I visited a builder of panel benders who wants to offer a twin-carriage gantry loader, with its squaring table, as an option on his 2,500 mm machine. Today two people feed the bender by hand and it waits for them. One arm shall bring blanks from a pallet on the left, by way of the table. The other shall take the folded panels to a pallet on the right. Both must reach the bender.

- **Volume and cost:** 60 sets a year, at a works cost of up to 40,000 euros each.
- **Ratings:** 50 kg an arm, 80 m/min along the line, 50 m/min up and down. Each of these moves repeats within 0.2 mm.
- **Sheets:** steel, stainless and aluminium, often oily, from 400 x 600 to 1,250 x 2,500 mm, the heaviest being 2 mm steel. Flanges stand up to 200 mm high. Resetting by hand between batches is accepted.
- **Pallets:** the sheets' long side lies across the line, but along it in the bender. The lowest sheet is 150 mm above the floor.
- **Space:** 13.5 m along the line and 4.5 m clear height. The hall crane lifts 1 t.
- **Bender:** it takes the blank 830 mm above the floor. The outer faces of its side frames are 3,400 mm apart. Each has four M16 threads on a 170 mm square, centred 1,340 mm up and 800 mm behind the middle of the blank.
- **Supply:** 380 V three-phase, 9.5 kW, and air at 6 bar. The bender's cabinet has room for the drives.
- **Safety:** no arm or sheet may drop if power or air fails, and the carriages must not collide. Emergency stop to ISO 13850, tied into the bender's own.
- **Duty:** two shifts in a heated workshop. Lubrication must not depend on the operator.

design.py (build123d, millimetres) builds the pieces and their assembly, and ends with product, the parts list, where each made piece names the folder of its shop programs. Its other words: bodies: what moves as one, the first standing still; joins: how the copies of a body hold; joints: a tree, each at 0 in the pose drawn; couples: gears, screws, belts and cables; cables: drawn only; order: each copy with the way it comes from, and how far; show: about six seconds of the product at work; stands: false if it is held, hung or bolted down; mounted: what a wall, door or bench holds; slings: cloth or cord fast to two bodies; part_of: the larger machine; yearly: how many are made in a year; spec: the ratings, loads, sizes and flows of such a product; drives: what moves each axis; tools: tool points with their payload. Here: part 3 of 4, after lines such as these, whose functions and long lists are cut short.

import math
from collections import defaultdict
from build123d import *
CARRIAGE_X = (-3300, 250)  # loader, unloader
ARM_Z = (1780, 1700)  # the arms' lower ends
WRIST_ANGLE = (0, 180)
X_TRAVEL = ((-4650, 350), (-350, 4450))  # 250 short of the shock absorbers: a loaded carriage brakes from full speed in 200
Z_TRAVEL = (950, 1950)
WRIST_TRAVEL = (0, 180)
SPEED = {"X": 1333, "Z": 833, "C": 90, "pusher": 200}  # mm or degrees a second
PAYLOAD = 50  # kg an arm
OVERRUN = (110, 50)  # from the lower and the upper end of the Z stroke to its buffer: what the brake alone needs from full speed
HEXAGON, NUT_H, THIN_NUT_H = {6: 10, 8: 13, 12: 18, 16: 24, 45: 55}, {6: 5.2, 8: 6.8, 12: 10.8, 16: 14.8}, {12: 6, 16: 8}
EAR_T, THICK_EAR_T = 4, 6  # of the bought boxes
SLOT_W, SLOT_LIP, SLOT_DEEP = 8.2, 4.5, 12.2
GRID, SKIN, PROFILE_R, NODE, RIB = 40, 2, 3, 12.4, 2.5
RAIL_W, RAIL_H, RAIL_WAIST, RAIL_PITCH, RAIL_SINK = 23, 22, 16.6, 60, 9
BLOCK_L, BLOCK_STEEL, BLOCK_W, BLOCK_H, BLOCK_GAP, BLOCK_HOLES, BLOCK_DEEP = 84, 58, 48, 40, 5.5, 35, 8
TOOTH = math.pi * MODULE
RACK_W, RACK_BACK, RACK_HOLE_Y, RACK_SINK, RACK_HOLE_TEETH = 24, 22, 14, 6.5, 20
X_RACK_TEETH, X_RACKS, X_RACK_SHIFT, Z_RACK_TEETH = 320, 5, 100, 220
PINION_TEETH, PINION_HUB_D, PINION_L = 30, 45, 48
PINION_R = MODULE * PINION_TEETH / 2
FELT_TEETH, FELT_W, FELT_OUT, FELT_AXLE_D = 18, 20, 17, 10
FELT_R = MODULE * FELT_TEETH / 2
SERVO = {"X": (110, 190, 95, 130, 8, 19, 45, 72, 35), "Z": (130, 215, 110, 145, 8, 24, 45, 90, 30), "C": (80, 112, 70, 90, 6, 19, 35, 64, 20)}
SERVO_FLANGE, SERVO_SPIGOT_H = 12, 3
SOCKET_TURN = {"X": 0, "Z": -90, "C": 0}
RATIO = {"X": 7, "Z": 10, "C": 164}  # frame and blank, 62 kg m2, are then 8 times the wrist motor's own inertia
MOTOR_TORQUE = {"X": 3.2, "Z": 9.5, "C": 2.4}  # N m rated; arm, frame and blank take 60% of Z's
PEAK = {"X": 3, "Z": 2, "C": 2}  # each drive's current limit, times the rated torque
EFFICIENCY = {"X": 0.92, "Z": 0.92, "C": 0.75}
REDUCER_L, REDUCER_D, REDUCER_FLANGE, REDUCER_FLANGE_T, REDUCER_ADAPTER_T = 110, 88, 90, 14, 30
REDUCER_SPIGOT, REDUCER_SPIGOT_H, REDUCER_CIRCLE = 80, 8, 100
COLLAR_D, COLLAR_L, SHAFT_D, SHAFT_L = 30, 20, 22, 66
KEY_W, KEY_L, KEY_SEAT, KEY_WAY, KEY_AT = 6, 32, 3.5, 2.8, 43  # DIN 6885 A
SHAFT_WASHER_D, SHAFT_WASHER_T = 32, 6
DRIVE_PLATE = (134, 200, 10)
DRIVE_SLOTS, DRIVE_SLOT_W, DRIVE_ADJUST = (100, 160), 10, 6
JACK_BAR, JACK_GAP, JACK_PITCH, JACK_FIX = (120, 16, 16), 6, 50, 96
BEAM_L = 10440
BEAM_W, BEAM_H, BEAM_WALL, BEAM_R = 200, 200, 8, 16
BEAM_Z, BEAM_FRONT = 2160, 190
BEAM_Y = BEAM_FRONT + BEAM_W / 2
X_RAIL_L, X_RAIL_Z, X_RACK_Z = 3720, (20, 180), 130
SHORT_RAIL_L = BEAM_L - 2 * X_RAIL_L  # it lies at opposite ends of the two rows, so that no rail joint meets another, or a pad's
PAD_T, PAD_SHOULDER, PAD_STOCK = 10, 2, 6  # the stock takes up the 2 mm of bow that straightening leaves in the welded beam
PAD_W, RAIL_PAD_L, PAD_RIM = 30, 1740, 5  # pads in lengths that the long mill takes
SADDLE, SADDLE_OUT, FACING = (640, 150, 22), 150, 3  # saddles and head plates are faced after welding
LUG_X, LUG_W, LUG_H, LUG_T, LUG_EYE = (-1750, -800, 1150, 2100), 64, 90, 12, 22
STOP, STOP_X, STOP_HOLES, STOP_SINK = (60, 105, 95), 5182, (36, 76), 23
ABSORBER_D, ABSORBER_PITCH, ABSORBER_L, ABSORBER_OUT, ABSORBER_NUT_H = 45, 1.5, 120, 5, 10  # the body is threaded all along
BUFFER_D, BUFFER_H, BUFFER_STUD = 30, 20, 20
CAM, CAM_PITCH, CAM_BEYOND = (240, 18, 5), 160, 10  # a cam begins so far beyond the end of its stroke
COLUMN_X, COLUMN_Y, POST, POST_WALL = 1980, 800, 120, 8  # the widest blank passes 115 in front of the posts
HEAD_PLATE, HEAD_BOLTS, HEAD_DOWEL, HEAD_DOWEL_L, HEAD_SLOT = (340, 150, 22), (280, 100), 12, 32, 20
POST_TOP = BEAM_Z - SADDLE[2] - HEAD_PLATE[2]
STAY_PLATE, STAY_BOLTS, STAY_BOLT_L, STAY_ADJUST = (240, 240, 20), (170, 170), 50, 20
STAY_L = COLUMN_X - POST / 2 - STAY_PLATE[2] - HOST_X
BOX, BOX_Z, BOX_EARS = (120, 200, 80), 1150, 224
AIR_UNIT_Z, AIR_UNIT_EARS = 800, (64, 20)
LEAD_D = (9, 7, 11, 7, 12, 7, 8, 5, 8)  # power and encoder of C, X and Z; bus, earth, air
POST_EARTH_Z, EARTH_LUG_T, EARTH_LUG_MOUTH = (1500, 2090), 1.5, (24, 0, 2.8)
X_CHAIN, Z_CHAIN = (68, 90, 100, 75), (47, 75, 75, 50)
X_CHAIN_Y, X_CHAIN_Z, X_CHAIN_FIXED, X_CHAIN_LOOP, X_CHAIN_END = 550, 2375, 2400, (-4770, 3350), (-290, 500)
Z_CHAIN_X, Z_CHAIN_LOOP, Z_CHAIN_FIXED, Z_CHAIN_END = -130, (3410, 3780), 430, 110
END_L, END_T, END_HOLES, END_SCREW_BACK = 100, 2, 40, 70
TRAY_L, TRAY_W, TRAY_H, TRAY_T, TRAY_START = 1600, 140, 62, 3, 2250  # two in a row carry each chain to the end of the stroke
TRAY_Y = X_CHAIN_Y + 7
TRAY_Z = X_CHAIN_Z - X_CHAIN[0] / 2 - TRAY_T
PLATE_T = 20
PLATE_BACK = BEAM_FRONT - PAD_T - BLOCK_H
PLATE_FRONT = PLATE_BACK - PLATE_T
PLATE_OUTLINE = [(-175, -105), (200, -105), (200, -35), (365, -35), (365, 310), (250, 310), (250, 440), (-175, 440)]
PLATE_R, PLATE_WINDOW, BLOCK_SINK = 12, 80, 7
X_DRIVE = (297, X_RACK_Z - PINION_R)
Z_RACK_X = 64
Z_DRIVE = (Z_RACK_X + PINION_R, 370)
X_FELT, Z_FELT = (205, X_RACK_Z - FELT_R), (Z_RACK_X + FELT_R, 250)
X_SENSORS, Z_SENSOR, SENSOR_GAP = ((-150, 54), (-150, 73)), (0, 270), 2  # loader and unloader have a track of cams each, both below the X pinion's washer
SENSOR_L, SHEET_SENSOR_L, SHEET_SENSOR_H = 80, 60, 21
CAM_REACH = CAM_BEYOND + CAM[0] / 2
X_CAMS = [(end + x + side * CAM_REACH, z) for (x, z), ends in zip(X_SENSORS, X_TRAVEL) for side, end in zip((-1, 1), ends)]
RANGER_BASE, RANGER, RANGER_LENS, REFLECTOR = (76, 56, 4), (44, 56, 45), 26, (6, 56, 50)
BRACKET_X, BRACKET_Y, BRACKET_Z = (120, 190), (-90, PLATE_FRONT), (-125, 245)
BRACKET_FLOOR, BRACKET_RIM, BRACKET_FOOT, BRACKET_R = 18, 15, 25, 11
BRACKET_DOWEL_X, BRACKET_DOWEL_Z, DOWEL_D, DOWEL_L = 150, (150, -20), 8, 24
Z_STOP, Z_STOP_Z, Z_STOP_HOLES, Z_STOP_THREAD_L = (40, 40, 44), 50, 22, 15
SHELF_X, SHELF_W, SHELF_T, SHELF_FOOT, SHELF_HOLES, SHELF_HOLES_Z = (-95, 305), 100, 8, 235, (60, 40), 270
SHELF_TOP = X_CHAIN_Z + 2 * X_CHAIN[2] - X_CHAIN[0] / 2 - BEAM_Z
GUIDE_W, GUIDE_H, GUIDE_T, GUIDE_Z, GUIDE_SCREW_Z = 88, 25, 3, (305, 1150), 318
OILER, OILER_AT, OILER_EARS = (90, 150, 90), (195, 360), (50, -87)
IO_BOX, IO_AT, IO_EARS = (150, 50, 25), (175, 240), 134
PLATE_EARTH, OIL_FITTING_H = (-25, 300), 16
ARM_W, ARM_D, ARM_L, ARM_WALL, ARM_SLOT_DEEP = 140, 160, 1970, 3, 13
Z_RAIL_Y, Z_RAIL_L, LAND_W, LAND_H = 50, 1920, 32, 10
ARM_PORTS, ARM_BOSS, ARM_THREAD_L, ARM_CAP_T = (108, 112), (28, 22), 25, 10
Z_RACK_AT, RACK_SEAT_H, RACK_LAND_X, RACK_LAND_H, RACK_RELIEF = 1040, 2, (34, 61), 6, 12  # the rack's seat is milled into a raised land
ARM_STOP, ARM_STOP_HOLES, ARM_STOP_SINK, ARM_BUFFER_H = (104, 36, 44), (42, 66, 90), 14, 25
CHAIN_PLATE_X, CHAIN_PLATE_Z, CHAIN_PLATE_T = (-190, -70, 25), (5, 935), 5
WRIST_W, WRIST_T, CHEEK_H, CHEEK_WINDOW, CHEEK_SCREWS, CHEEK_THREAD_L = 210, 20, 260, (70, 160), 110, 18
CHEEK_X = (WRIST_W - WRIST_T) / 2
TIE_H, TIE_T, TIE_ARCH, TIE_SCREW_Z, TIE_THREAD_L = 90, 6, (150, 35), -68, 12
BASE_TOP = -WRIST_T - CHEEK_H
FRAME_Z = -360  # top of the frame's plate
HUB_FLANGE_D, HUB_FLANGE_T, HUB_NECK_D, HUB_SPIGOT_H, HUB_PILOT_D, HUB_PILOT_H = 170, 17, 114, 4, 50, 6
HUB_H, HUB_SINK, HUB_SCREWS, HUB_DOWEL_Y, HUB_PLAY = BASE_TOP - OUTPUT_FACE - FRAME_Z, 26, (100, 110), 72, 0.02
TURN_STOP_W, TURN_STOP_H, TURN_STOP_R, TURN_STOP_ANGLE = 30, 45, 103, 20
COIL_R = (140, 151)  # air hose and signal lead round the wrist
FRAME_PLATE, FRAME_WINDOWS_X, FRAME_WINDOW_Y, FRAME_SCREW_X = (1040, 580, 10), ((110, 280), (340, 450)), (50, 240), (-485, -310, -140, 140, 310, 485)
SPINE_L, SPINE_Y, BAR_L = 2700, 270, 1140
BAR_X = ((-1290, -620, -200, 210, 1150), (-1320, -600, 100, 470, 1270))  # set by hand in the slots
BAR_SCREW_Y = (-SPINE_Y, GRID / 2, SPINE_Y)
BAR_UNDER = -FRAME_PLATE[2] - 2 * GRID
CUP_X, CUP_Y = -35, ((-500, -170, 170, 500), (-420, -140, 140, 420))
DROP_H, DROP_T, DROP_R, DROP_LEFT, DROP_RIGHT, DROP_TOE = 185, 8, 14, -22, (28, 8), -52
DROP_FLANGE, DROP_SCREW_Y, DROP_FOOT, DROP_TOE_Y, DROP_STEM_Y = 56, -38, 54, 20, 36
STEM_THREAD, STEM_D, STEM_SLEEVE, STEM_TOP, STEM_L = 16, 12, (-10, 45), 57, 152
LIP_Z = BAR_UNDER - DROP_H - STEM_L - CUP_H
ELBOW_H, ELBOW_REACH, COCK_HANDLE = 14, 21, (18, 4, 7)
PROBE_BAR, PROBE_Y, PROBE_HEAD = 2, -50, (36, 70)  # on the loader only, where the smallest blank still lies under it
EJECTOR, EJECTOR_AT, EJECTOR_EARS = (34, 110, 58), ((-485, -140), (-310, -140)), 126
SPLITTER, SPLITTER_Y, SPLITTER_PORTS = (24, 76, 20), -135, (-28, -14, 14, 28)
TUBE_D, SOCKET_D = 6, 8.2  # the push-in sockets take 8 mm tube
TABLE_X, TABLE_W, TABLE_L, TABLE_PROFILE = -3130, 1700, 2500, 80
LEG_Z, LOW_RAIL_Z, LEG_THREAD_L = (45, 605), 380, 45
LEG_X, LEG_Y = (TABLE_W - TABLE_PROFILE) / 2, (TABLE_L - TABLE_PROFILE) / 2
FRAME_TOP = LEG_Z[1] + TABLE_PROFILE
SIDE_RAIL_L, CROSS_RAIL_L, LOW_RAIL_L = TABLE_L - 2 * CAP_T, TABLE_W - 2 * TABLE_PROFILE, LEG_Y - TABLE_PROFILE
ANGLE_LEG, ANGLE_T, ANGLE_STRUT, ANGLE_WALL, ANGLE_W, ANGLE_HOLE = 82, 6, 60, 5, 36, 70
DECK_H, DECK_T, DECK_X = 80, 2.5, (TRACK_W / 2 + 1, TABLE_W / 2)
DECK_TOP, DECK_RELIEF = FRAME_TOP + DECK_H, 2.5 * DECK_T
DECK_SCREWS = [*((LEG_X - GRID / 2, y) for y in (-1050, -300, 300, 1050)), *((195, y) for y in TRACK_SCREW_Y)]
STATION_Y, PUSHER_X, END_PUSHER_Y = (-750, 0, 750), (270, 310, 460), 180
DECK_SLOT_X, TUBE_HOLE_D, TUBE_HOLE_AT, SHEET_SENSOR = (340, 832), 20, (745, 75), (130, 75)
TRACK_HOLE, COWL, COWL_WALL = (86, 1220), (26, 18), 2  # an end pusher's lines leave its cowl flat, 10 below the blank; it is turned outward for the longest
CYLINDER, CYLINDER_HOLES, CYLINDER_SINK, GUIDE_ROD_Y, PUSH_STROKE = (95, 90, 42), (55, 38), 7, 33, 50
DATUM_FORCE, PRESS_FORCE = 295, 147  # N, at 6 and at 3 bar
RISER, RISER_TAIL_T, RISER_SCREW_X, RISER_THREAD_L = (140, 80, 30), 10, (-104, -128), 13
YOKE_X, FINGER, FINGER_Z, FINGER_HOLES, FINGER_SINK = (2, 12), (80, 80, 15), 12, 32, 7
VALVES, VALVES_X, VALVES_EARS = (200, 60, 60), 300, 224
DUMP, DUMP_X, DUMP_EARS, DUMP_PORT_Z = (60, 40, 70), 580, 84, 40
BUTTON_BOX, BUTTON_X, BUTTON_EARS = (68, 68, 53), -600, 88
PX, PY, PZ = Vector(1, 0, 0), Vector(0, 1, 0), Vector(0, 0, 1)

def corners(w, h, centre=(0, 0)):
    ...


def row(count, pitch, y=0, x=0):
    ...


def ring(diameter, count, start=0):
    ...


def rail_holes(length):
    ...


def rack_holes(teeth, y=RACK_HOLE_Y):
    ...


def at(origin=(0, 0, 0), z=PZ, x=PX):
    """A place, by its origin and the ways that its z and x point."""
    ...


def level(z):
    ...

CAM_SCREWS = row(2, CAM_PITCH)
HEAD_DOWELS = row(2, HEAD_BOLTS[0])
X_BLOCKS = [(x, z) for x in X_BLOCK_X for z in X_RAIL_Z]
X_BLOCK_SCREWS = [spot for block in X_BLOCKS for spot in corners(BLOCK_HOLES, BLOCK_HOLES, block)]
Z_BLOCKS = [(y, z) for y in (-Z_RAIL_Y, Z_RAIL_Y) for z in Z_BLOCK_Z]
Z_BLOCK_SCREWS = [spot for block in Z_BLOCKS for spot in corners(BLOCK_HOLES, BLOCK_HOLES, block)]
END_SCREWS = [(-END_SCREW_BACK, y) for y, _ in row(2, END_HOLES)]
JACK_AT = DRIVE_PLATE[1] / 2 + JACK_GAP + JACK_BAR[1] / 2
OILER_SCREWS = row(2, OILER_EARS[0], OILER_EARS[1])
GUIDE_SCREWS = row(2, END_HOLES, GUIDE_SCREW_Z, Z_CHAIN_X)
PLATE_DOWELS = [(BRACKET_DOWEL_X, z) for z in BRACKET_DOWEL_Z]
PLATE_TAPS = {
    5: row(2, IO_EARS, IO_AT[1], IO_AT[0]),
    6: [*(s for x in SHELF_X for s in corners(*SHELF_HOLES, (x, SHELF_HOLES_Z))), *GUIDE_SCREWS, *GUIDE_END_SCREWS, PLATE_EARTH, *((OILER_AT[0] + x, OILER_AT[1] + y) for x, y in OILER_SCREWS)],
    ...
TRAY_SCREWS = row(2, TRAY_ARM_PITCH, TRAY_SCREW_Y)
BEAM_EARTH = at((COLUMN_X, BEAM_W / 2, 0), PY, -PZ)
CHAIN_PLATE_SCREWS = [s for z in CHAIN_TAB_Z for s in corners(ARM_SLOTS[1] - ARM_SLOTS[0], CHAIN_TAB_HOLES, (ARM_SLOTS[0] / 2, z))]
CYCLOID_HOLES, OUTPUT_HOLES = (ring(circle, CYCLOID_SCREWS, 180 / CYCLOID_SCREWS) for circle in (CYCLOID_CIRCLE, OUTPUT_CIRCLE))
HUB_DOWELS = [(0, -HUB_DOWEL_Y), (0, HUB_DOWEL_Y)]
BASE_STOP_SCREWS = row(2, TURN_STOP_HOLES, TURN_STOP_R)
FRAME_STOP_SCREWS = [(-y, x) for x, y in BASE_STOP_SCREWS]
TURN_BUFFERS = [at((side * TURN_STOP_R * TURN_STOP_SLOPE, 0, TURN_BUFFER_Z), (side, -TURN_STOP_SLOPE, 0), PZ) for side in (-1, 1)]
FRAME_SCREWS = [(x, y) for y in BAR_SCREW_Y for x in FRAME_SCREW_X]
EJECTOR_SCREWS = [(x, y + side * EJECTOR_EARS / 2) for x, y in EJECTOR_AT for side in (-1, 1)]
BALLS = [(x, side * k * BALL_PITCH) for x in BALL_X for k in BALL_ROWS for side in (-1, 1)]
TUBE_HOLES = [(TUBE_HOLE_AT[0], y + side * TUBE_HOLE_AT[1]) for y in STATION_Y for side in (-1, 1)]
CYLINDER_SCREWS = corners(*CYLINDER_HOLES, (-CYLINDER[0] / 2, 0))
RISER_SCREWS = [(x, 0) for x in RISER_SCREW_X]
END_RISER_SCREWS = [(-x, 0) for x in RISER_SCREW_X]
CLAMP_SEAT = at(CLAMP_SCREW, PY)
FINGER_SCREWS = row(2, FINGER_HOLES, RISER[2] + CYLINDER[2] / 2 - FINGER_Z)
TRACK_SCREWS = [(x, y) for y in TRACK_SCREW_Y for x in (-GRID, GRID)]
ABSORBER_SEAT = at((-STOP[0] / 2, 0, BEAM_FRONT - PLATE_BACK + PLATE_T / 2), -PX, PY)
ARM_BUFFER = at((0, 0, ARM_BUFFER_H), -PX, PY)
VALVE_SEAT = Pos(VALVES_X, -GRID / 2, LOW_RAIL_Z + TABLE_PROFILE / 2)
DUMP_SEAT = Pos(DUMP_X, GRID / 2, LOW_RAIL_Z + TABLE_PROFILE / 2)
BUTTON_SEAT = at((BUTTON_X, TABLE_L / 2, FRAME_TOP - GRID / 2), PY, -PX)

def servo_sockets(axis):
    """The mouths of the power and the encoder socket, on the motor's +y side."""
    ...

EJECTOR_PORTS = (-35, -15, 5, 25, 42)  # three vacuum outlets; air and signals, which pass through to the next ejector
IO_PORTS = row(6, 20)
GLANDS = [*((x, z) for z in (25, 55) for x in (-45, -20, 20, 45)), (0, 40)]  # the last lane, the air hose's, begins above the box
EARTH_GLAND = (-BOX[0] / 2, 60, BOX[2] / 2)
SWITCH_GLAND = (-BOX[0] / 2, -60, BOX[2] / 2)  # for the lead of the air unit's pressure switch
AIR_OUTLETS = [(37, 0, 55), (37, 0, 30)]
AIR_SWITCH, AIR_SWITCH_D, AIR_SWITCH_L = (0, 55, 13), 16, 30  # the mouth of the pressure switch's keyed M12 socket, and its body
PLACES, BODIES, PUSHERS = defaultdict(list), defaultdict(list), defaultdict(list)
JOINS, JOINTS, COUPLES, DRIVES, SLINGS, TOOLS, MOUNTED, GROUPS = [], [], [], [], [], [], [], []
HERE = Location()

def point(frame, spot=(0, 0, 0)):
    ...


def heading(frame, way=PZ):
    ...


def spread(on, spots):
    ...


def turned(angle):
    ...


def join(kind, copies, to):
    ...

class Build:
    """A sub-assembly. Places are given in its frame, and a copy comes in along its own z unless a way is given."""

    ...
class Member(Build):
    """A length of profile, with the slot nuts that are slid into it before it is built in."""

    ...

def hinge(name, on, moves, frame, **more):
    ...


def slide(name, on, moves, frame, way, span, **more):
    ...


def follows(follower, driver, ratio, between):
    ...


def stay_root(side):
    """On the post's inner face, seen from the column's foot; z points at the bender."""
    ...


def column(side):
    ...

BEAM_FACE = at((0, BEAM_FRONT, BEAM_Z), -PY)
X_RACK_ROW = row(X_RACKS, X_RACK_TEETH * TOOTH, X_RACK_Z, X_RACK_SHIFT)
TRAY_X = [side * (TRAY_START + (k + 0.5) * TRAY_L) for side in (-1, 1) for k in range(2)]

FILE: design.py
def beam():
    """Welded, straightened and stress-relieved; saddles and pads are then machined in one clamping each side."""
    weldment, middle = Build("frame"), Pos(0, BEAM_Y, BEAM_Z + BEAM_H / 2)
    halves = [*weldment.put("Beam tube", middle * Rot(0, 180, 0)), *weldment.put("Beam tube", middle, way=PX)]
    join("weld", halves[:1], halves[1])  # a bevelled butt weld

    def weld_on(piece, places, way=None):
        names = [weldment.put(piece, place, way=way)[0] for place in places]
        for name, place in zip(names, places):
            join("weld", [name], halves[place.position.X > 0])
        return names

    seats = [Pos(side * COLUMN_X, BEAM_Y, BEAM_Z - SADDLE[2]) * turned(90 - 90 * side) for side in (-1, 1)]
    saddles = weld_on("Saddle", seats, -PZ)
    lower, upper = (spread(BEAM_FACE, row(BEAM_L // RAIL_PAD_L, RAIL_PAD_L, z)) for z in X_RAIL_Z)
    weld_on("Rail pad", [place * turned(180) for place in lower])  # a fillet on the flat, and a flare-bevel weld in the tube's corner
    pads = weld_on("Rail pad", upper)
    for pad, (x, _) in zip(weld_on("Rack pad", spread(BEAM_FACE, X_RACK_ROW)), X_RACK_ROW):
        join("weld", [pad], pads[int((x + BEAM_L / 2) // RAIL_PAD_L)])  # a V seam from the front, all along both rows, milled flush
    weld_on("Lifting lug", [at((x, BEAM_Y + LUG_T / 2, BEAM_Z + BEAM_H), -PY) for x in LUG_X], PZ)
    weld_on("Tray arm", [Pos(middle_x + x, BEAM_FRONT + BEAM_W, TRAY_Z) for middle_x in TRAY_X for x, _ in TRAY_SCREWS], PY)
    weld_on("Beam cap", [middle * at((side * BEAM_L / 2, 0, 0), side * PX, PY) for side in (-1, 1)])
    for saddle, seat in zip(saddles, seats):
        join("press", weldment.put("Dowel 12x32", *spread(seat * level(-HEAD_DOWEL_L / 2), HEAD_DOWELS), way=-PZ), saddle)
    return weldment


def gantry(site):
    for side in (-1, 1):
        site.fit("Column", column(side), PZ, 100)
    site.fit("Beam", beam(), PZ, 100)
    for side in (-1, 1):
        site.screws(16, 45, at((side * COLUMN_X, BEAM_Y, POST_TOP), -PZ), corners(*HEAD_BOLTS), "Bolt", washer=True)
        flange = Pos(side * COLUMN_X, COLUMN_Y) * stay_root(side) * at((0, 0, STAY_L), -PZ)
        site.screws(16, STAY_BOLT_L, flange, corners(*STAY_BOLTS), "Bolt", washer=True)
        site.earth(Pos((side - 1) * COLUMN_X, BEAM_Y, BEAM_Z + BEAM_H / 2) * BEAM_EARTH)
    seats = BEAM_FACE * level(PAD_T)
    for side, z in zip((-1, 1), X_RAIL_Z):
        start = -BEAM_L / 2
        for piece, length in [("X rail", X_RAIL_L), ("X rail", X_RAIL_L), ("Short X rail", SHORT_RAIL_L)][::side]:
            place, start = seats * Pos(start + length / 2, z), start + length
            site.put(piece, place)
            site.screws(6, 20, place * level(RAIL_H - RAIL_SINK), rail_holes(length))
    for place in spread(seats, X_RACK_ROW):
        site.put("X rack", place)
        site.screws(6, 25, place * level(RACK_W - RACK_SINK), rack_holes(X_RACK_TEETH))
    for cam in spread(BEAM_FACE, X_CAMS):
        site.put("Limit cam", cam)
        site.screws(6, 12, cam * level(CAM[2]), CAM_SCREWS, "Sunk screw")
    for tray in spread(Pos(0, TRAY_Y, TRAY_Z), [(x, 0) for x in TRAY_X]):
        site.put("Chain tray", tray, travel=100)
        site.screws(6, 10, tray * level(TRAY_T), TRAY_SCREWS, travel=100)


def end_stop(site, side):
    stop = Build("frame", BEAM_FACE * Pos(side * STOP_X, BEAM_H / 2) * turned(90 - 90 * side))
    stop.put("End stop", HERE)
    stop.put("Shock absorber", ABSORBER_SEAT, travel=ABSORBER_L)
    stop.put("Absorber nut", ABSORBER_SEAT * at((0, 0, -STOP[0]), -PZ))
    site.fit("End stop", stop, -PY, 100)
    site.screws(8, 80, stop.frame * level(STOP[2] - STOP_SINK), corners(*STOP_HOLES))


def mesh_angle(frame, gap, radius):
    """Turns a pinion's first tooth into line with a gap of the rack, which lies on the frame's +y side."""
    return 90 - math.degrees((frame.inverse() * Pos(*gap)).position.X % TOOTH / radius)


def reducer(build, axis, joint, turning, angle):
    """Sets a reducer at the build's origin; the input turns with the motor."""
    rotor = f"{joint} rotor"
    _, output, sun = build.unit(HERE, [(f"{axis} reducer", build.body, 0), (f"{axis} reducer output", turning, angle), (f"{axis} reducer input", rotor, 0)])
    hinge(rotor, build.body, rotor, build.frame * level(-REDUCER_L))
    return output, sun


def servo(build, axis, joint, sun, speed, lever=1):
    circle, screw = SERVO[axis][3:5]
    stator, rotor = build.unit(level(-REDUCER_L), [(f"{axis} servo", build.body, SOCKET_TURN[axis]), (f"{axis} servo rotor", f"{joint} rotor", 0)], -PZ)
    build.screws(screw, 25, at((0, 0, -REDUCER_L - SERVO_FLANGE), -PZ), ring(circle, 4, 45))
    build.put("Screw M5x16", CLAMP_SEAT, body=f"{joint} rotor", travel=80)
    join("clamp", [rotor], sun)
    rated = int(MOTOR_TORQUE[axis] * RATIO[axis] * EFFICIENCY[axis] / lever)
    DRIVES.append({"joint": joint, "by": [stator, rotor], "rated": rated, "peak": PEAK[axis] * rated, "speed": speed, "brake": True})


def rack_drive(site, axis, joint, body, frame, rack, gap):
    """Servo, reducer and pinion on their sliding plate, and the jack screws that set the mesh."""
    drive, turning, angle = Build(body, frame), f"{joint} pinion", mesh_angle(frame, gap, PINION_R)
    output, sun = reducer(drive, axis, joint, turning, angle)
    join("press", drive.put("Key", turned(angle) * at((SHAFT_D / 2 - KEY_SEAT, 0, KEY_AT), PX, PZ), body=turning, travel=20), output)  # a P9 seat
    drive.put("Drive plate", HERE, travel=80)
    drive.screws(6, 20, level(DRIVE_PLATE[2]), ring(REDUCER_CIRCLE, 4, 45), "Sunk screw")
    pinion, = drive.put("Pinion", turned(angle), body=turning)
    drive.put("Shaft washer", level(COLLAR_L + PINION_L), body=turning)
    drive.put("Sunk screw M8x20", level(COLLAR_L + PINION_L + SHAFT_WASHER_T), body=turning)
    servo(drive, axis, joint, sun, SPEED[axis], PINION_R / 1000)
    hinge(turning, body, turning, frame)
    follows(turning, joint, -math.degrees(1 / PINION_R), [pinion, rack])  # on X it runs on from one length of rack to the next
    follows(f"{joint} rotor", turning, RATIO[axis], [sun, output])
    site.fit(f"{axis} drive", drive, heading(frame, -PZ), 100)
    site.screws(8, 25, frame * at(z=-PZ), corners(*DRIVE_SLOTS), washer=True)
    jack = Build(body, frame * at((0, -JACK_AT, DRIVE_PLATE[2]), -PZ, -PX))
    face = at((0, -JACK_BAR[1] / 2, JACK_BAR[2] / 2), -PY)
    jack.put("Jack bar", HERE)
    jack.put("Nut M8", *spread(face, row(2, JACK_PITCH)))
    jack.screws(8, 40, face * level(40 - JACK_BAR[1] - JACK_GAP), row(2, JACK_PITCH), "Bolt")
    site.fit("Jack", jack, heading(jack.frame), 30)
    site.screws(8, 30, jack.frame * level(JACK_BAR[2]), row(2, JACK_FIX))


def felt_pinion(build, joint, place, rack, gap):
    frame, turning = build.frame * place, f"{joint} felt"
    _, felt = build.unit(place, [("Felt axle", build.body, 0), ("Felt pinion", turning, mesh_angle(frame, gap, FELT_R))], heading(place))
    build.put("Oil fitting", place * at((0, 0, -PLATE_T), -PZ), travel=15)  # it and the axle go in with thread sealant
    hinge(turning, build.body, turning, frame * level(FELT_OUT))
    follows(turning, joint, -math.degrees(1 / FELT_R), [felt, rack])

def cup_station(bar, y):
    drop = Pos(0, y, BAR_UNDER)
    stem = Build(bar.body, bar.frame * drop * Pos(CUP_X, DROP_STEM_Y, -DROP_H))
    _, plunger = stem.unit(HERE, [("Stem sleeve", None, 0), ("Stem plunger", None, 0)])  # it gives 50 against its spring, and is drawn rigid
    stem.put("Thin nut M16", level(-THIN_NUT_H[16]), travel=80)
    join("press", stem.put("Cup", level(-STEM_L), way=-PZ, travel=20), plunger)  # stretched over the stem's bead, which holds it
    bar.fit("Stem", stem, -PZ, 70)
    return bar.frame.inverse() * stem.frame


PROBE_DROP = Pos(0, PROBE_Y, BAR_UNDER) * turned(180)


def probe_station(bar):
    stem = Build(bar.body, bar.frame * PROBE_DROP * Pos(CUP_X, DROP_STEM_Y, -DROP_H))
    stem.put("Sheet probe", HERE)
    stem.put("Thin nut M16", level(-THIN_NUT_H[16]), travel=80)
    bar.fit("Probe", stem, -PZ, 70)
    return bar.frame.inverse() * stem.frame


def cross_bar(body, frame, cups, probed):
    bar, hang = Build(body, frame), level(BAR_UNDER)
    member = Member(body, "Cross bar", frame * hang * at((0, 0, GRID / 2), PY, -PX), BAR_L)
    drops = [*spread(hang, [(0, y) for y in cups]), *[PROBE_DROP] * probed]
    screws = [drop * at((0, DROP_SCREW_Y, 0), -PZ) for drop in drops]
    splitter = hang * Pos(0, SPLITTER_Y, GRID)
    member.nuts(8, [frame * s for s in screws])
    member.nuts(5, [frame * splitter])
    bar.fit("Bar", member, PZ, 0)
    member.caps("Cap 40x40", bar)
    bar.put("Splitter", splitter)
    bar.screws(5, 30, splitter * level(SPLITTER[2]), [(0, 0)])
    bar.put("Drop bracket", *drops, way=-PZ)
    bar.put("Screw M8x18", *[s * level(DROP_T) for s in screws], travel=20)
    stems = [cup_station(bar, y) for y in cups] + ([probe_station(bar)] if probed else [])
    bar.put("Thin nut M16", *[s * level(DROP_T) for s in stems])
    bar.put("Elbow", *[s * level(STEM_TOP) * turned(math.copysign(90, -y)) for s, y in zip(stems, cups)], travel=20)
    return bar


def vacuum_frame(body, frame, bars, cups, probed):
    gripper = Build(body, frame)
    plate, = gripper.put("Frame plate", HERE)
    under = level(-FRAME_PLATE[2])
    gripper.put("Turn stop", turned(90) * Pos(0, TURN_STOP_R))
    gripper.screws(10, 25, under * at(z=-PZ), FRAME_STOP_SCREWS, "Sunk screw")
    for piece, cap, y, slot in (("Side spine", "Cap 40x40", -SPINE_Y, -SPINE_Y), ("Middle spine", "Cap 80x40", 0, GRID / 2), ("Side spine", "Cap 40x40", SPINE_Y, SPINE_Y)):
        spine = Member(body, piece, frame * under * at((0, y, -GRID / 2), PX, PY), SPINE_L)
        spine.nuts(8, spread(frame * under, [(x, slot) for x in FRAME_SCREW_X]))
        spine.nuts(8, [frame * under * at((x, slot, -GRID), -PZ) for x in bars])
        gripper.fit("Spine", spine, -PZ, 50)
        spine.caps(cap, gripper)
    gripper.screws(8, 20, HERE, FRAME_SCREWS)
    for k, x in enumerate(bars):
        gripper.fit("Cross bar", cross_bar(body, frame * Pos(x, 0), cups, probed and k == PROBE_BAR), -PZ, 50)
        gripper.screws(8, 16, at((x, 0, BAR_UNDER + GRID - SLOT_LIP), -PZ, -PX), [(0, y) for y in BAR_SCREW_Y], travel=60)
    last, _ = gripper.put("Ejector", *spread(HERE, EJECTOR_AT))
    spare = zip((1, -1) if probed else (1, -1, -1), EJECTOR_PORTS[2:])  # the probe takes the last port
    gripper.plug(last, *[Pos(*EJECTOR_AT[0]) * at((side * EJECTOR[0] / 2, y, EJECTOR[2] / 2), side * PX, PY) for side, y in spare])
    gripper.screws(5, 12, level(EAR_T), EJECTOR_SCREWS, travel=70)
    TOOLS.append({"on": plate, "at": point(frame, (0, 0, LIP_Z)), "payload_kg": PAYLOAD})
    return gripper


def wrist(site, n, frame):
    arm, hand, joint, angle = f"arm {n}", f"gripper {n}", f"c{n}", WRIST_ANGLE[n - 1]
    cage = Build(arm, frame)
    cage.put("Wrist top", HERE)
    cage.put("Wrist cheek", *[at((side * CHEEK_X, 0, -WRIST_T - CHEEK_H / 2), PX, PZ) for side in (-1, 1)], way=-PZ)
    cage.screws(8, 35, HERE, corners(2 * CHEEK_X, CHEEK_SCREWS))
    site.fit("Wrist cage", cage, -PZ, 50)
    site.screws(10, 40, frame * at((0, 0, -WRIST_T), -PZ), corners(*ARM_PORTS), travel=CHEEK_H + 50)
    drive = Build(arm, frame * at((0, 0, BASE_TOP), -PZ))
    upright = drive.frame.inverse() * frame
    output, sun = reducer(drive, "C", joint, hand, -angle)
    drive.put("Wrist base", upright * level(BASE_TOP - WRIST_T), way=PZ, travel=40)
    drive.screws(6, 30, at((0, 0, -REDUCER_FLANGE_T), -PZ), CYCLOID_HOLES, travel=100)
    stop = Build(arm, frame * at((0, TURN_STOP_R, BASE_TOP - WRIST_T), -PZ, -PX))
    stop.put("Turn stop", HERE)
    for end in TURN_BUFFERS:
        stop.put("Buffer", end, travel=25)
    drive.fit("Turn stop", stop, PZ, 30)
    drive.screws(10, 35, upright * level(BASE_TOP), BASE_STOP_SCREWS)
    hub = Build(hand, frame * level(FRAME_Z) * turned(angle))
    name, = hub.put("Wrist hub", HERE)
    join("press", hub.put("Dowel 8x24", *spread(level(HUB_FLANGE_T - DOWEL_L - 1), HUB_DOWELS), way=-PZ), name)
    drive.fit("Wrist hub", hub, PZ, 60)
    drive.put("Screw M8x40", *spread(drive.frame.inverse() * hub.frame * at((0, 0, HUB_SINK), -PZ), OUTPUT_HOLES), body=hand, travel=70)
    servo(drive, "C", joint, sun, SPEED["C"])
    site.fit("Wrist drive", drive, -PZ, CHEEK_H)
    site.screws(8, 35, frame * at((0, 0, BASE_TOP - WRIST_T), -PZ), corners(2 * CHEEK_X, CHEEK_SCREWS))
    for side in (-1, 1):
        tie = frame * at((0, side * ARM_D / 2, 0), side * PY, -side * PX)
        site.put("Wrist tie", tie)
        site.screws(6, 16, tie * level(TIE_T), row(2, 2 * CHEEK_X, TIE_SCREW_Z))
    hinge(joint, arm, hand, frame * level(BASE_TOP), range=[a - angle for a in WRIST_TRAVEL])
    follows(f"{joint} rotor", joint, -RATIO["C"], [sun, output])
    site.body = hand
    site.fit("Vacuum frame", vacuum_frame(hand, frame * level(FRAME_Z) * turned(angle), BAR_X[n - 1], CUP_Y[n - 1], n == 1), -PZ, 60)
    site.screws(10, 25, frame * at((0, 0, FRAME_Z - FRAME_PLATE[2]), -PZ), corners(*HUB_SCREWS))


CHAIN_PLATE_FACE = at((0, -ARM_D / 2, 0), -PY)
Z_RACK_SEAT = at((Z_RACK_X, ARM_D / 2 + RACK_SEAT_H, Z_RACK_AT), PY, -PZ)


def arm(n, frame):
    build = Member(f"arm {n}", "Arm", frame, ARM_L)
    land, stop_z, reach = ARM_W / 2 + LAND_H, BEAM_Z + Z_STOP_Z, Z_STOP[1] / 2 + BUFFER_H
    rails = [at((land, side * Z_RAIL_Y, ARM_L / 2), PX, PZ) for side in (-1, 1)]
    stops = [at((ARM_W / 2, 0, stop_z - z + side * (reach + overrun)), PX, side * PZ) for z, overrun, side in zip(Z_TRAVEL, OVERRUN, (1, -1))]
    cams = [at((0, ARM_D / 2, BEAM_Z + Z_SENSOR[1] - z + side * CAM_REACH), PY, PZ) for z, side in zip(Z_TRAVEL, (1, -1))]
    build.nuts(6, [*(face for cam in cams for face in spread(frame * cam, CAM_SCREWS)), *spread(frame * CHAIN_PLATE_FACE, CHAIN_PLATE_SCREWS)])
    build.nuts(8, [frame * stop * Pos(x, 0) for stop in stops for x in ARM_STOP_HOLES])
    build.put("Rail bar", *[rail * level(-SLOT_LIP) for rail in rails], way=PZ, travel=ARM_L)
    build.put("Rack bar", Z_RACK_SEAT * Pos(0, RACK_HOLE_Y, -RACK_SEAT_H - SLOT_LIP), way=PZ, travel=ARM_L)
    build.put("Z rail", *rails)
    for rail in rails:
        build.screws(6, 25, rail * level(RAIL_H - RAIL_SINK), rail_holes(Z_RAIL_L))
    build.put("Z rack", Z_RACK_SEAT)
    build.screws(6, 30, Z_RACK_SEAT * level(RACK_W - RACK_SINK), rack_holes(Z_RACK_TEETH))
    for stop, cam in zip(stops, cams):
        build.put("Arm stop", stop)
        build.screws(8, 40, stop * level(ARM_STOP[2] - ARM_STOP_SINK), [(x, 0) for x in ARM_STOP_HOLES])
        build.put("Buffer", stop * ARM_BUFFER, travel=25)
        build.put("Limit cam", cam)
        build.screws(6, 16, cam * level(CAM[2]), CAM_SCREWS, "Sunk screw")
    build.put("Guide block", *[at((land, y, BEAM_Z + z - ARM_Z[n - 1]), PX, PZ) for y, z in Z_BLOCKS], way=-PZ, travel=800, body=f"carriage {n}")
    build.put("Arm cap", level(ARM_L))
    build.screws(10, 30, level(ARM_L + ARM_CAP_T), corners(*ARM_PORTS), "Sunk screw")
    return build


def chain_runs(n):
    """Of each chain of this carriage: its size, its frame at the loop, and the lengths of its fixed and its moving run."""
    k, side = n - 1, 2 * n - 3
    x_loop, z_loop = X_CHAIN_LOOP[k], Z_CHAIN_LOOP[k]
    z_chain_y = PLATE_FRONT - GUIDE_T - Z_CHAIN[0] / 2
    return {"X": (X_CHAIN, at((x_loop, X_CHAIN_Y, X_CHAIN_Z), side * PY, -side * PX), abs(x_loop) - X_CHAIN_FIXED, abs(x_loop - CARRIAGE_X[k] - X_CHAIN_END[k])),
            "Z": (Z_CHAIN, at((CARRIAGE_X[k] + Z_CHAIN_X, z_chain_y, z_loop), -PX, -PZ), z_loop - BEAM_Z - Z_CHAIN_FIXED, z_loop - ARM_Z[k] - Z_CHAIN_END)}


def lay_chain(site, n, axis, bodies, fixings):
    """Each end's fixing is its screws' length and, where they take nuts, the sheet's thickness."""
    (height, _, radius, _), frame, *runs = chain_runs(n)[axis]
    for body, run, y, up, (length, sheet) in zip(bodies, runs, (0, 2 * radius), (1, 1 if axis == "X" else -1), fixings):
        seat = frame * at((run, y - up * height / 2, 0), up * PY, -PX)
        site.body = body
        site.put(f"{axis} chain end", seat, travel=40)
        site.screws(6, length, seat * level(END_T), END_SCREWS)
        if sheet:
            site.lock_nuts(seat * level(-sheet), END_SCREWS)
    chain, = site.add(f"{('Left', 'Right')[n - 1]} {axis} chain", [frame], bodies[0])
    site.steps.append({"put": [chain], "in_place": "opened"})
    SLINGS.append([chain, *bodies])  # a chain of pinned links that rolls between its ends


def carriage(site, n):
    k, side, body, lifted = n - 1, 2 * n - 3, f"carriage {n}", f"arm {n}"
    origin, hanging = Pos(CARRIAGE_X[k], 0, BEAM_Z), Pos(CARRIAGE_X[k], 0, ARM_Z[k])
    back, front = origin * at((0, PLATE_BACK, 0), -PY), origin * at((0, PLATE_FRONT, 0), -PY)
    x_rack, z_rack = f"X rack-{1 + round((CARRIAGE_X[k] + X_DRIVE[0] - X_RACK_ROW[0][0]) / (X_RACK_TEETH * TOOTH))}", f"Z rack-{n}"
    x_gap, z_gap = (X_RACK_SHIFT, 0, 0), point(hanging * Z_RACK_SEAT)
    site.body = body
    site.put("Guide block", *spread(back * level(-BLOCK_H), X_BLOCKS), way=side * PX, travel=BEAM_L / 2 - side * CARRIAGE_X[k] + 400)

    plate = Build(body, back)
    name, = plate.put("Carriage plate", HERE)
    felt_pinion(plate, f"x{n}", at((*X_FELT, 0), -PZ, -PX), x_rack, x_gap)
    felt_pinion(plate, f"z{n}", at((*Z_FELT, PLATE_T), PZ, PY), z_rack, z_gap)
    join("press", plate.put("Dowel 8x24", *spread(level(PLATE_T - DOWEL_L / 2), PLATE_DOWELS)), name)
    io_box = at((*IO_AT, 0), -PZ, -PX)
    plate.put("IO box", io_box)
    plate.screws(5, 16, io_box * level(EAR_T), row(2, IO_EARS), travel=40)
    plate.earth(at((*PLATE_EARTH, 0), -PZ, PY))
    facing = at((SHELF_X[1 - k], SHELF_HOLES_Z, 0), -PZ, -PX)  # on the side towards the other carriage
    plate.put(("Distance switch", "Reflector")[k], facing)
    plate.screws(6, 16, facing * level(RANGER_BASE[2]), corners(*SHELF_HOLES))
    site.fit("Carriage plate", plate, -PY, 80)
    site.screws(6, 20, front * level(-BLOCK_SINK), X_BLOCK_SCREWS)
    rack_drive(site, "X", f"x{n}", body, front * at((*X_DRIVE, DRIVE_PLATE[2]), -PZ, -PX), x_rack, x_gap)

    bracket = Build(body, origin * at((BRACKET_X[0], 0, 0), PX, PY))
    bracket.put("Z bracket", HERE)
    bracket.put("Z stop", Pos(0, Z_STOP_Z), way=-PZ)
    bracket.screws(8, 30, level(BRACKET_FLOOR), row(2, Z_STOP_HOLES, Z_STOP_Z))
    site.fit("Z bracket", bracket, -PY, 50)
    site.screws(12, 45, front * level(BRACKET_FOOT), PLATE_TAPS[12], travel=250)
    site.fit("Arm", arm(n, hanging), -PX, 350)
    site.screws(6, 25, bracket.frame * level(BRACKET_FLOOR), Z_BLOCK_SCREWS)
    rack_drive(site, "Z", f"z{n}", body, back * at((*Z_DRIVE, -DRIVE_PLATE[2]), PZ, PY), z_rack, z_gap)

    site.put("Limit sensor", origin * at((X_SENSORS[k][0], BEAM_FRONT - CAM[2] - SENSOR_GAP, X_SENSORS[k][1]), -PY), travel=70)
    site.put("Thin nut M12", front * Pos(*X_SENSORS[k]), travel=30)
    site.put("Limit sensor", origin * at((Z_SENSOR[0], ARM_D / 2 + CAM[2] + SENSOR_GAP, Z_SENSOR[1]), PY), travel=70)
    site.put("Thin nut M12", back * at((*Z_SENSOR, 0), -PZ), travel=40)
    site.put("Oiler", front * Pos(*OILER_AT))
    site.screws(6, 16, front * Pos(*OILER_AT, EAR_T), OILER_SCREWS, travel=100)
    site.put(f"{('Left', 'Right')[k]} chain shelf", origin * Pos(SHELF_X[k], PLATE_BACK, SHELF_TOP), way=PY, travel=20)
    site.screws(6, 20, back * at((SHELF_X[k], SHELF_HOLES_Z, -SHELF_T), -PZ), corners(*SHELF_HOLES))
    site.put("Chain guide", front)
    site.screws(6, 16, front * level(GUIDE_T), GUIDE_SCREWS)
    site.body = lifted
    wrist(site, n, hanging)
    site.body = lifted
    site.put("Chain plate", hanging * CHAIN_PLATE_FACE)
    site.screws(6, 16, hanging * CHAIN_PLATE_FACE * level(CHAIN_PLATE_T), CHAIN_PLATE_SCREWS)
    lay_chain(site, n, "X", ("frame", body), ((14, TRAY_T), (10, None)))
    lay_chain(site, n, "Z", (body, lifted), ((16, None), (16, CHAIN_PLATE_T)))
    site.body = "frame"
    end_stop(site, side)
    clear = {"after": {"x2": X_TRAVEL[1][1] - CARRIAGE_X[1]}} if n == 1 else {}  # the strokes overlap at the bender: the controller and the distance switch keep the frames apart
    over_stack = {"after": {"c1": 90, "x1": X_TRAVEL[0][0] - CARRIAGE_X[0]}} if n == 1 else {}  # the loader goes right down only beside the table
    slide(f"x{n}", "frame", body, back, PX, [x - CARRIAGE_X[k] for x in X_TRAVEL[k]], **clear)
    slide(f"z{n}", body, lifted, origin, PZ, [z - ARM_Z[k] for z in Z_TRAVEL], **over_stack)


def pusher(build, place, riser, side):
    """A guided cylinder on its riser; the caller clamps the riser."""
    n = len(PLACES["Cylinder"]) + 1
    rod, unit, seat = f"pusher {n}", Build("frame", build.frame * place), level(RISER[2])
    unit.put(riser, HERE)
    pair = unit.unit(seat, [("Cylinder", None, 0), ("Cylinder rod", rod, 0)])
    unit.screws(6, 45, seat * level(CYLINDER[2] - CYLINDER_SINK), CYLINDER_SCREWS)
    finger = at((YOKE_X[1], 0, FINGER_Z), PX, PY)
    unit.put("Pusher finger", finger, body=rod)
    unit.put("Screw M6x16", *spread(finger * level(FINGER[2] - FINGER_SINK), FINGER_SCREWS), body=rod)
    build.fit("Pusher", unit, PZ, 50)
    slide(rod, "frame", rod, unit.frame * seat, PX, [0, PUSH_STROKE])
    force = DATUM_FORCE if side > 0 else PRESS_FORCE
    DRIVES.append({"joint": rod, "by": pair, "rated": force, "peak": force, "speed": SPEED["pusher"]})
    PUSHERS["datum" if side > 0 else "end" if riser == "End riser" else "side"].append(rod)


def deck(frame, side):
    half = Build("frame", frame)
    pan, = half.put("Deck", HERE)
    join("snap", half.put("Snap bush", *spread(HERE, TUBE_HOLES), travel=15), pan)
    join("snap", half.put("Cable cowl", Pos(*TRACK_HOLE) * turned(-90), travel=15), pan)
    half.put("Ball support", *spread(HERE, BALLS), travel=15)
    half.lock_nuts(level(-DECK_T), BALLS)
    sensor = Pos(*SHEET_SENSOR)
    half.put("Sheet sensor", sensor * at((0, 0, SHEET_SENSOR_H), -PZ), way=PZ)
    half.put("Thin nut M12", sensor)
    half.put("Thin nut M12", sensor * at((0, 0, -DECK_T), -PZ))
    for x, y in zip(PUSHER_X, STATION_Y):
        place = Pos(x, side * y) * turned(180)
        pusher(half, place, "Pusher riser", side)
        half.put("Nut bar", place * Pos(sum(RISER_SCREW_X) / 2, 0, -DECK_T), way=-PZ)
        half.screws(8, 20, place * level(RISER_TAIL_T), RISER_SCREWS)
    return half


def squaring_table():
    frame = Pos(TABLE_X, 0)
    table, half, rail_z = Build("frame", frame), TABLE_PROFILE / 2, FRAME_TOP - TABLE_PROFILE / 2
    rows = (-LEG_Y, 0, LEG_Y)

    def member(piece, place, length, way):
        build = Member("frame", piece, frame * place, length)
        table.fit(piece, build, way, 100)
        return build

    def angle(rail, leg, corner, inward):
        """Under the rail, on the slot that lies towards the table's outside."""
        across = inward.cross(PZ)
        slot = math.copysign(GRID / 2, Vector(corner).dot(across) or 1)
        place = at(Vector(corner) + half * inward + slot * across, across, inward) if across.cross(inward).Z < 0 else at(Vector(corner) + half * inward + slot * across, -across, inward)
        table.put("Corner angle", place, way=inward - PZ, travel=40)
        for holder, face in ((rail, at((ANGLE_HOLE, 0, 0), PY)), (leg, at((0, ANGLE_HOLE, 0), PX, PY))):
            holder.nuts(8, [frame * place * face])
            table.screws(8, 16, place * face * level(ANGLE_T), [(0, 0)])

    def leg(x, y, way):
        build = member("Table leg", Pos(x, y, sum(LEG_Z) / 2), LEG_Z[1] - LEG_Z[0], way)
        foot = Build("frame", frame * Pos(x, y))
        MOUNTED.extend(foot.put("Levelling foot", HERE))  # the table isn't bolted down: it stands on the floor by its weight
        foot.put("Nut M12", level(LEG_Z[0] - NUT_H[12]))
        table.fit("Foot", foot, -PZ, 40)
        return build

    def side_rail(x):
        return member("Side rail", at((x, 0, rail_z), PY), SIDE_RAIL_L, PZ)

    sides, legs, crosses = {-1: side_rail(-LEG_X)}, {}, {}
    legs |= {(-1, y): leg(-LEG_X, y, -PZ) for y in rows}
    for z in (rail_z, LOW_RAIL_Z):
        crosses |= {(y, z): member("Cross rail", at((0, y, z), PX, PY), CROSS_RAIL_L, PX) for y in rows}
    sides[1] = side_rail(LEG_X)
    legs |= {(1, y): leg(LEG_X, y, -PZ) for y in rows}
    for (y, z), rail in crosses.items():
        for side in (-1, 1):
            angle(rail, legs[side, y], (side * LEG_X, y, z - half), -side * PX)
    for side in (-1, 1):
        x = side * LEG_X
        for near, far in zip(rows, rows[1:]):
            for y, inward in ((near, PY), (far, -PY)):
                angle(sides[side], legs[side, y], (x, y, rail_z - half), inward)
            low = member("Low rail", at((x, (near + far) / 2, LOW_RAIL_Z), PY), LOW_RAIL_L, side * PX)
            for y, inward in ((near, PY), (far, -PY)):
                angle(low, legs[side, y], (x, y, LOW_RAIL_Z - half), inward)
        sides[side].caps("Cap 80x80", table)

    for piece, place, ears, rail in (("Valve terminal", VALVE_SEAT, VALVES_EARS, crosses[0, LOW_RAIL_Z]), ("Dump valve", DUMP_SEAT, DUMP_EARS, crosses[0, LOW_RAIL_Z]),
                                     ("Stop box", BUTTON_SEAT, BUTTON_EARS, crosses[LEG_Y, rail_z])):
        rail.nuts(6, spread(frame * place, row(2, ears)))
        table.unit(place, [(piece, None, 0), *[("Stop button", None, 0)] * (piece == "Stop box")], heading(place))
        table.screws(6, 16, place * level(THICK_EAR_T), row(2, ears), travel=70)

    def screw_down(spots, length, seat):
        for x, y in spots:
            holder = sides[math.copysign(1, x)] if abs(x) > CROSS_RAIL_L / 2 else crosses[min(rows, key=lambda r: abs(r - y)), rail_z]
            holder.nuts(8, [frame * Pos(x, y, FRAME_TOP)])
        table.screws(8, length, level(seat), spots, travel=100)

    track = member("Pusher track", at((0, 0, FRAME_TOP + DECK_H / 2), PY, -PX), SIDE_RAIL_L, PZ)
    screw_down(TRACK_SCREWS, 16, FRAME_TOP + SLOT_LIP)
    track.caps("Cap 120x80", table)
    for side in (-1, 1):
        place = Pos(0, side * END_PUSHER_Y, DECK_TOP) * turned(-90 * side)
        pusher(table, place, "End riser", side)
        track.nuts(8, spread(frame * place, END_RISER_SCREWS))
        table.screws(8, 20, place * level(RISER_TAIL_T), END_RISER_SCREWS)
        spots = [(side * x, side * y) for x, y in DECK_SCREWS]
        table.put("Deck spacer", *spread(level(FRAME_TOP), spots))
        table.fit("Deck", deck(frame * level(DECK_TOP) * turned(90 - 90 * side), side), PZ, 120)
        screw_down(spots, 90, DECK_TOP)
    return table


def lay_out():
    site = Build("frame")
    gantry(site)
    for n in (1, 2):
        carriage(site, n)
    site.fit("Squaring table", squaring_table(), -PY, 100)
    return [*GROUPS, *site.steps]


ORDER = lay_out()


# ---- Cables and tubes
CABLES = []
LEAD, TUBE, EARTH = "black rubber", "#1f58e0 plastic", "#8fb01e plastic"


def on(body, frame, *spots):
    return [(body, Vector(point(frame, spot))) for spot in spots]


def lay(d, finish, route, radius=None):
    """Straight from corner to corner, each corner rounded to five diameters or as far as its legs allow."""
    ways = [b - a for (_, a), (_, b) in zip(route, route[1:])]
    marks = [(*route[0], ways[0])]
    for (body, corner), before, after in zip(route[1:], ways, ways[1:]):
        cut = min((radius or 5 * d) * math.tan(math.radians(min(before.get_angle(after), 170)) / 2), before.length * 0.49, after.length * 0.49)
        marks += [(body, corner - before.normalized() * cut, before), (body, corner + after.normalized() * cut, after)][cut < 1:]
    marks.append((*route[-1], ways[-1]))
    CABLES.append({"d": d, "finish": finish, "through": [[body, [round(v, 1) for v in spot], [round(v, 3) for v in way.normalized()]] for body, spot, way in marks]})


def through_chain(n, axis, bodies, across, out=0):
    """Into the fixed end, round the loop, and out of the moving end."""
    (_, _, radius, _), frame, fixed, moving = chain_runs(n)[axis]
    r = radius + out
    loop = [(-x, radius + y, across) for x, y in ring(2 * r / math.cos(math.pi / 8), 8, -67.5)[:4]]
    return on(bodies[0], frame, (fixed + END_L, -out, across), *loop[:2]) + on(bodies[1], frame, *loop[2:], (moving + END_L, radius + r, across))


def socket_of(axis, n, k, out):
    """The way into a servo's power or encoder socket."""
    mouth = servo_sockets(axis)[k]
    return on(f"arm {n}" if axis == "C" else f"carriage {n}", PLACES[f"{axis} servo"][n - 1], mouth + PY * out, mouth)


def into_lug(body, lug, out):
    return on(body, lug, Vector(EARTH_LUG_MOUTH) + PX * out, EARTH_LUG_MOUTH)

def wire_carriage(n):
    side, car, lift, hand = 2 * n - 3, f"carriage {n}", f"arm {n}", f"gripper {n}"
    origin, hanging, plate = Pos(CARRIAGE_X[n - 1], 0, BEAM_Z), PLACES["Arm"][n - 1], PLACES["Frame plate"][n - 1]
    box, io_box = PLACES["Connector box"][n - 1], PLACES["IO box"][n - 1]

    def from_column(lane, start=None):
        """Up the post, round into the tray and through the X chain, in two layers with the air hose between them."""
        x, z = GLANDS[lane]
        across, out = (side * (lane % 4 - 1.5) * 18, 12 if lane < 4 else -12) if lane < 8 else (0, 0)
        run = through_chain(n, "X", ("frame", car), across, out)
        start = start or on("frame", box, (x, BOX[1] / 2 + 20, z))
        foot, entry, turn = start[-1][1], run[0][1], side * (TRAY_START - 100)
        return start + on("frame", HERE, (foot.X, foot.Y, entry.Z), (turn, entry.Y, entry.Z)) + run

    def forward(route, x, *spots):
        """Out of the X chain to this x, and on over the carriage."""
        last = route[-1][1] - origin.position
        return route + on(car, origin, (x, last.Y, last.Z), *spots)

    def to_wrist(route, lane):
        """Round the carriage plate's left edge and through the Z chain."""
        run = through_chain(n, "Z", (car, lift), 27 - 14 * lane)
        entry, edge, y, low = run[0][1] - origin.position, PLATE_OUTLINE[0][0] - 11, 45 - 11 * lane, 275 - 11 * lane
        z = (route[-1][1] - origin.position).Z
        way = [(edge, 165, z), (edge, y, z), (edge, y, low)] if z > low else [(edge, 165, low), (edge, entry.Y, low)]
        return route + on(car, origin, *way, (entry.X, entry.Y, low)) + run

    def over_beam(route, lane):
        x = -30 + 13 * lane
        return to_wrist(forward(route, x, (x, 460, SHELF_TOP + 12 + 11 * lane)), lane)

    def round_wrist(route, radius, port):
        """A coil round the wrist and on to the ejectors: 1.75 turns of this radius at 0, which open out as the frame turns."""
        def arc(body, frame, angles, z):
            return on(body, frame, *[(*ring(2 * radius, 1, a)[0], z[0] + (z[1] - z[0]) * k / (len(angles) - 1)) for k, a in enumerate(angles)])
        wound = 630
        radius *= wound / (wound - WRIST_ANGLE[n - 1])
        last, (far, near), y = route[-1][1] - hanging.position, EJECTOR_AT, EJECTOR_AT[0][1] + EJECTOR_PORTS[port]
        route += on(lift, hanging, (last.X - 10, last.Y, -215), (-radius - 15, 20, -305))
        route += arc(lift, hanging, range(135, -181, -45), (-315, -330))
        route += arc(hand, hanging, range(-225, WRIST_ANGLE[n - 1] + 179 - wound, -45), (-333, -346))
        mouth, h = EJECTOR[0] / 2, EJECTOR[2] / 2
        lay(8, LEAD, route + on(hand, plate, (near[0] + 90, y, h), (near[0] + mouth, y, h)), radius)
        lay(8, LEAD, on(hand, plate, (near[0] - mouth, y, h), (far[0] + mouth, y, h)))

    def io_port(k, out):
        return on(car, io_box, (*IO_PORTS[k], IO_BOX[2] + 10), (*IO_PORTS[k], IO_BOX[2] + 10 + out))

    top = SHELF_TOP + 30
    for k, d in enumerate(LEAD_D[2:4]):
        x = X_DRIVE[0] + 20 + 16 * k if n == 2 else 175 + 16 * k
        way = [(x, 100, top), (x, 0, 300 + 20 * k)] if n == 2 else [(x, 440, top), (x + 110, 200, 335), (x + 110, 40, 335)]
        lay(d, LEAD, forward(from_column(2 + k), x, *way) + socket_of("X", n, k, 75 + 20 * k))
    for k, d in enumerate(LEAD_D[4:6]):
        x = Z_DRIVE[0] + side * 170
        lay(d, LEAD, forward(from_column(4 + k), x, (Z_DRIVE[0] + side * 90, 480, 540 - 15 * k)) + socket_of("Z", n, k, 80 - 20 * k))
    for k, d in enumerate(LEAD_D[:2]):
        route = over_beam(from_column(k), 1 + k)
        last = route[-1][1] - hanging.position
        lay(d, LEAD, route + on(lift, hanging, (last.X - 5, last.Y - 5, -210 + 50 * k), (-70, -140, -230 + 60 * k)) + socket_of("C", n, k, 90 + 20 * k))
    rise, (x, z), beside = BOX_Z - AIR_UNIT_Z + BOX[1] / 2, GLANDS[8], AIR_OUTLETS[0][2]
    air = on("frame", PLACES["Air unit"][n - 1], AIR_OUTLETS[0], (100, 0, beside), (100, rise, beside), (x, rise + 250, z + 50), (x, rise + 450, z))
    round_wrist(over_beam(from_column(8, air), 0), COIL_R[0], 3)
    switch = on("frame", PLACES["Air unit"][n - 1], *[Vector(AIR_SWITCH) + way for way in (0 * PY, 50 * PY, 50 * PY - 80 * PX)])
    lay(5, LEAD, switch + on("frame", box, *[Vector(SWITCH_GLAND) + way for way in (-65 * PX - 120 * PY, -65 * PX, -20 * PX)]))
    round_wrist(to_wrist(io_port(3, 60) + on(car, origin, (-120, 225, IO_AT[1])), 3), COIL_R[1], 4)
    bus = io_port(1, 55)[::-1]
    lay(LEAD_D[6], LEAD, forward(from_column(6), IO_AT[0] - IO_PORTS[1][0], (IO_AT[0] - IO_PORTS[1][0], bus[0][1].Y, top)) + bus)
    lugs = PLACES["Earth lug"]
    (low, high), on_beam, on_plate = lugs[2 * n - 2:2 * n], lugs[3 + n], lugs[5 + n]
    lay(5, EARTH, on("frame", box, *[Vector(EARTH_GLAND) + way for way in (-20 * PX, -55 * PX, -55 * PX + 80 * PY)]) + into_lug("frame", low, 70))
    lay(5, EARTH, into_lug("frame", high, 60)[::-1] + into_lug("frame", on_beam, 60))
    lay(LEAD_D[7], EARTH, forward(from_column(7), PLATE_EARTH[0]) + into_lug(car, on_plate, 70))
    x_switch, z_switch = PLACES["Limit sensor"][2 * n - 2:2 * n]
    lay(5, LEAD, io_port(5, 40) + on(car, z_switch, (0, 0, SENSOR_L + 45), (0, 0, SENSOR_L)))
    lay(5, LEAD, io_port(4, 40) + on(car, origin, (-130, 210, 225), (-195, 155, 225), (-195, 60, 225), (-195, 60, X_SENSORS[n - 1][1])) + on(car, x_switch, (0, 0, SENSOR_L + 43), (0, 0, SENSOR_L)))
    if n == 1:
        lay(5, LEAD, io_port(0, 55) + on(car, PLACES["Distance switch"][0], (0, 0, RANGER[2] + 45), (0, 0, RANGER[2])))
    (x, z), half = OILER_AT, OILER[1] / 2
    lay(5, LEAD, io_port(2, 40) + on(car, origin, (x, 215, z + half + 35), (x, 75, z + half + 35), (x, 75, z + half)))
    lay(4, "clear", on(car, origin, (X_FELT[0], 60, z - half), (X_FELT[0], 60, X_FELT[1]), (X_FELT[0], PLATE_FRONT - OIL_FITTING_H, X_FELT[1])))
    lay(4, "clear", on(car, origin, (x - 30, 60, z + half), (x - 30, 60, z + half + 30), (x - 30, 190, z + half + 30), (x - 30, 190, 290), (Z_FELT[0], 190, Z_FELT[1]), (Z_FELT[0], PLATE_BACK + OIL_FITTING_H, Z_FELT[1])))


def pipe_frame(n):
    hand, plate, z = f"gripper {n}", PLACES["Frame plate"][n - 1], BAR_UNDER + GRID + SPLITTER[2] / 2
    for k, x in enumerate(BAR_X[n - 1]):
        (ejector_x, ejector_y), port = (EJECTOR_AT[0], k) if k < 2 else (EJECTOR_AT[1], k - 2)
        mouth, y, lane, inlet = ejector_x + EJECTOR[0] / 2, ejector_y + EJECTOR_PORTS[port], -225 + 14 * port, SPLITTER_Y + SPLITTER_PORTS[2]
        lay(8, TUBE, on(hand, plate, (mouth, y, EJECTOR[2] / 2), (mouth + 55, y, EJECTOR[2] / 2), (mouth + 55, lane, z), (x + 70, lane, z), (x + 70, inlet, z), (x + SPLITTER[0] / 2, inlet, z)))
        for outlet, cup in zip(SPLITTER_PORTS, CUP_Y[n - 1]):
            y, stem, inward, elbow = SPLITTER_Y + outlet, cup + DROP_STEM_Y, math.copysign(1, -cup), BAR_UNDER - DROP_H + STEM_TOP + ELBOW_H
            low = z - 40 - abs(outlet) / 2
            lay(TUBE_D, TUBE, on(hand, plate * Pos(x, 0), (-SPLITTER[0] / 2, y, z), (-55, y, z), (-50, y, low), (CUP_X, stem + 80 * inward, low),
                                 (CUP_X, stem + 80 * inward, elbow), (CUP_X, stem + ELBOW_REACH * inward, elbow)), 45)
    if n == 1:  # the probe's lead: under its bar, along between the spines, and round the plate's end
        probe, (x, y), end = PLACES["Sheet probe"][0], EJECTOR_AT[0], -FRAME_PLATE[0] / 2 - 50
        lane, port, h = PROBE_Y - DROP_STEM_Y, y + EJECTOR_PORTS[4], EJECTOR[2] / 2
        lay(5, LEAD, on(hand, probe, (0, 0, STEM_TOP), (0, 0, DROP_H - 35))
            + on(hand, plate, (-320, lane, BAR_UNDER - 35), (-320, lane, -25), (end, lane, -25), (end, port, h), (x - EJECTOR[0] / 2, port, h)))
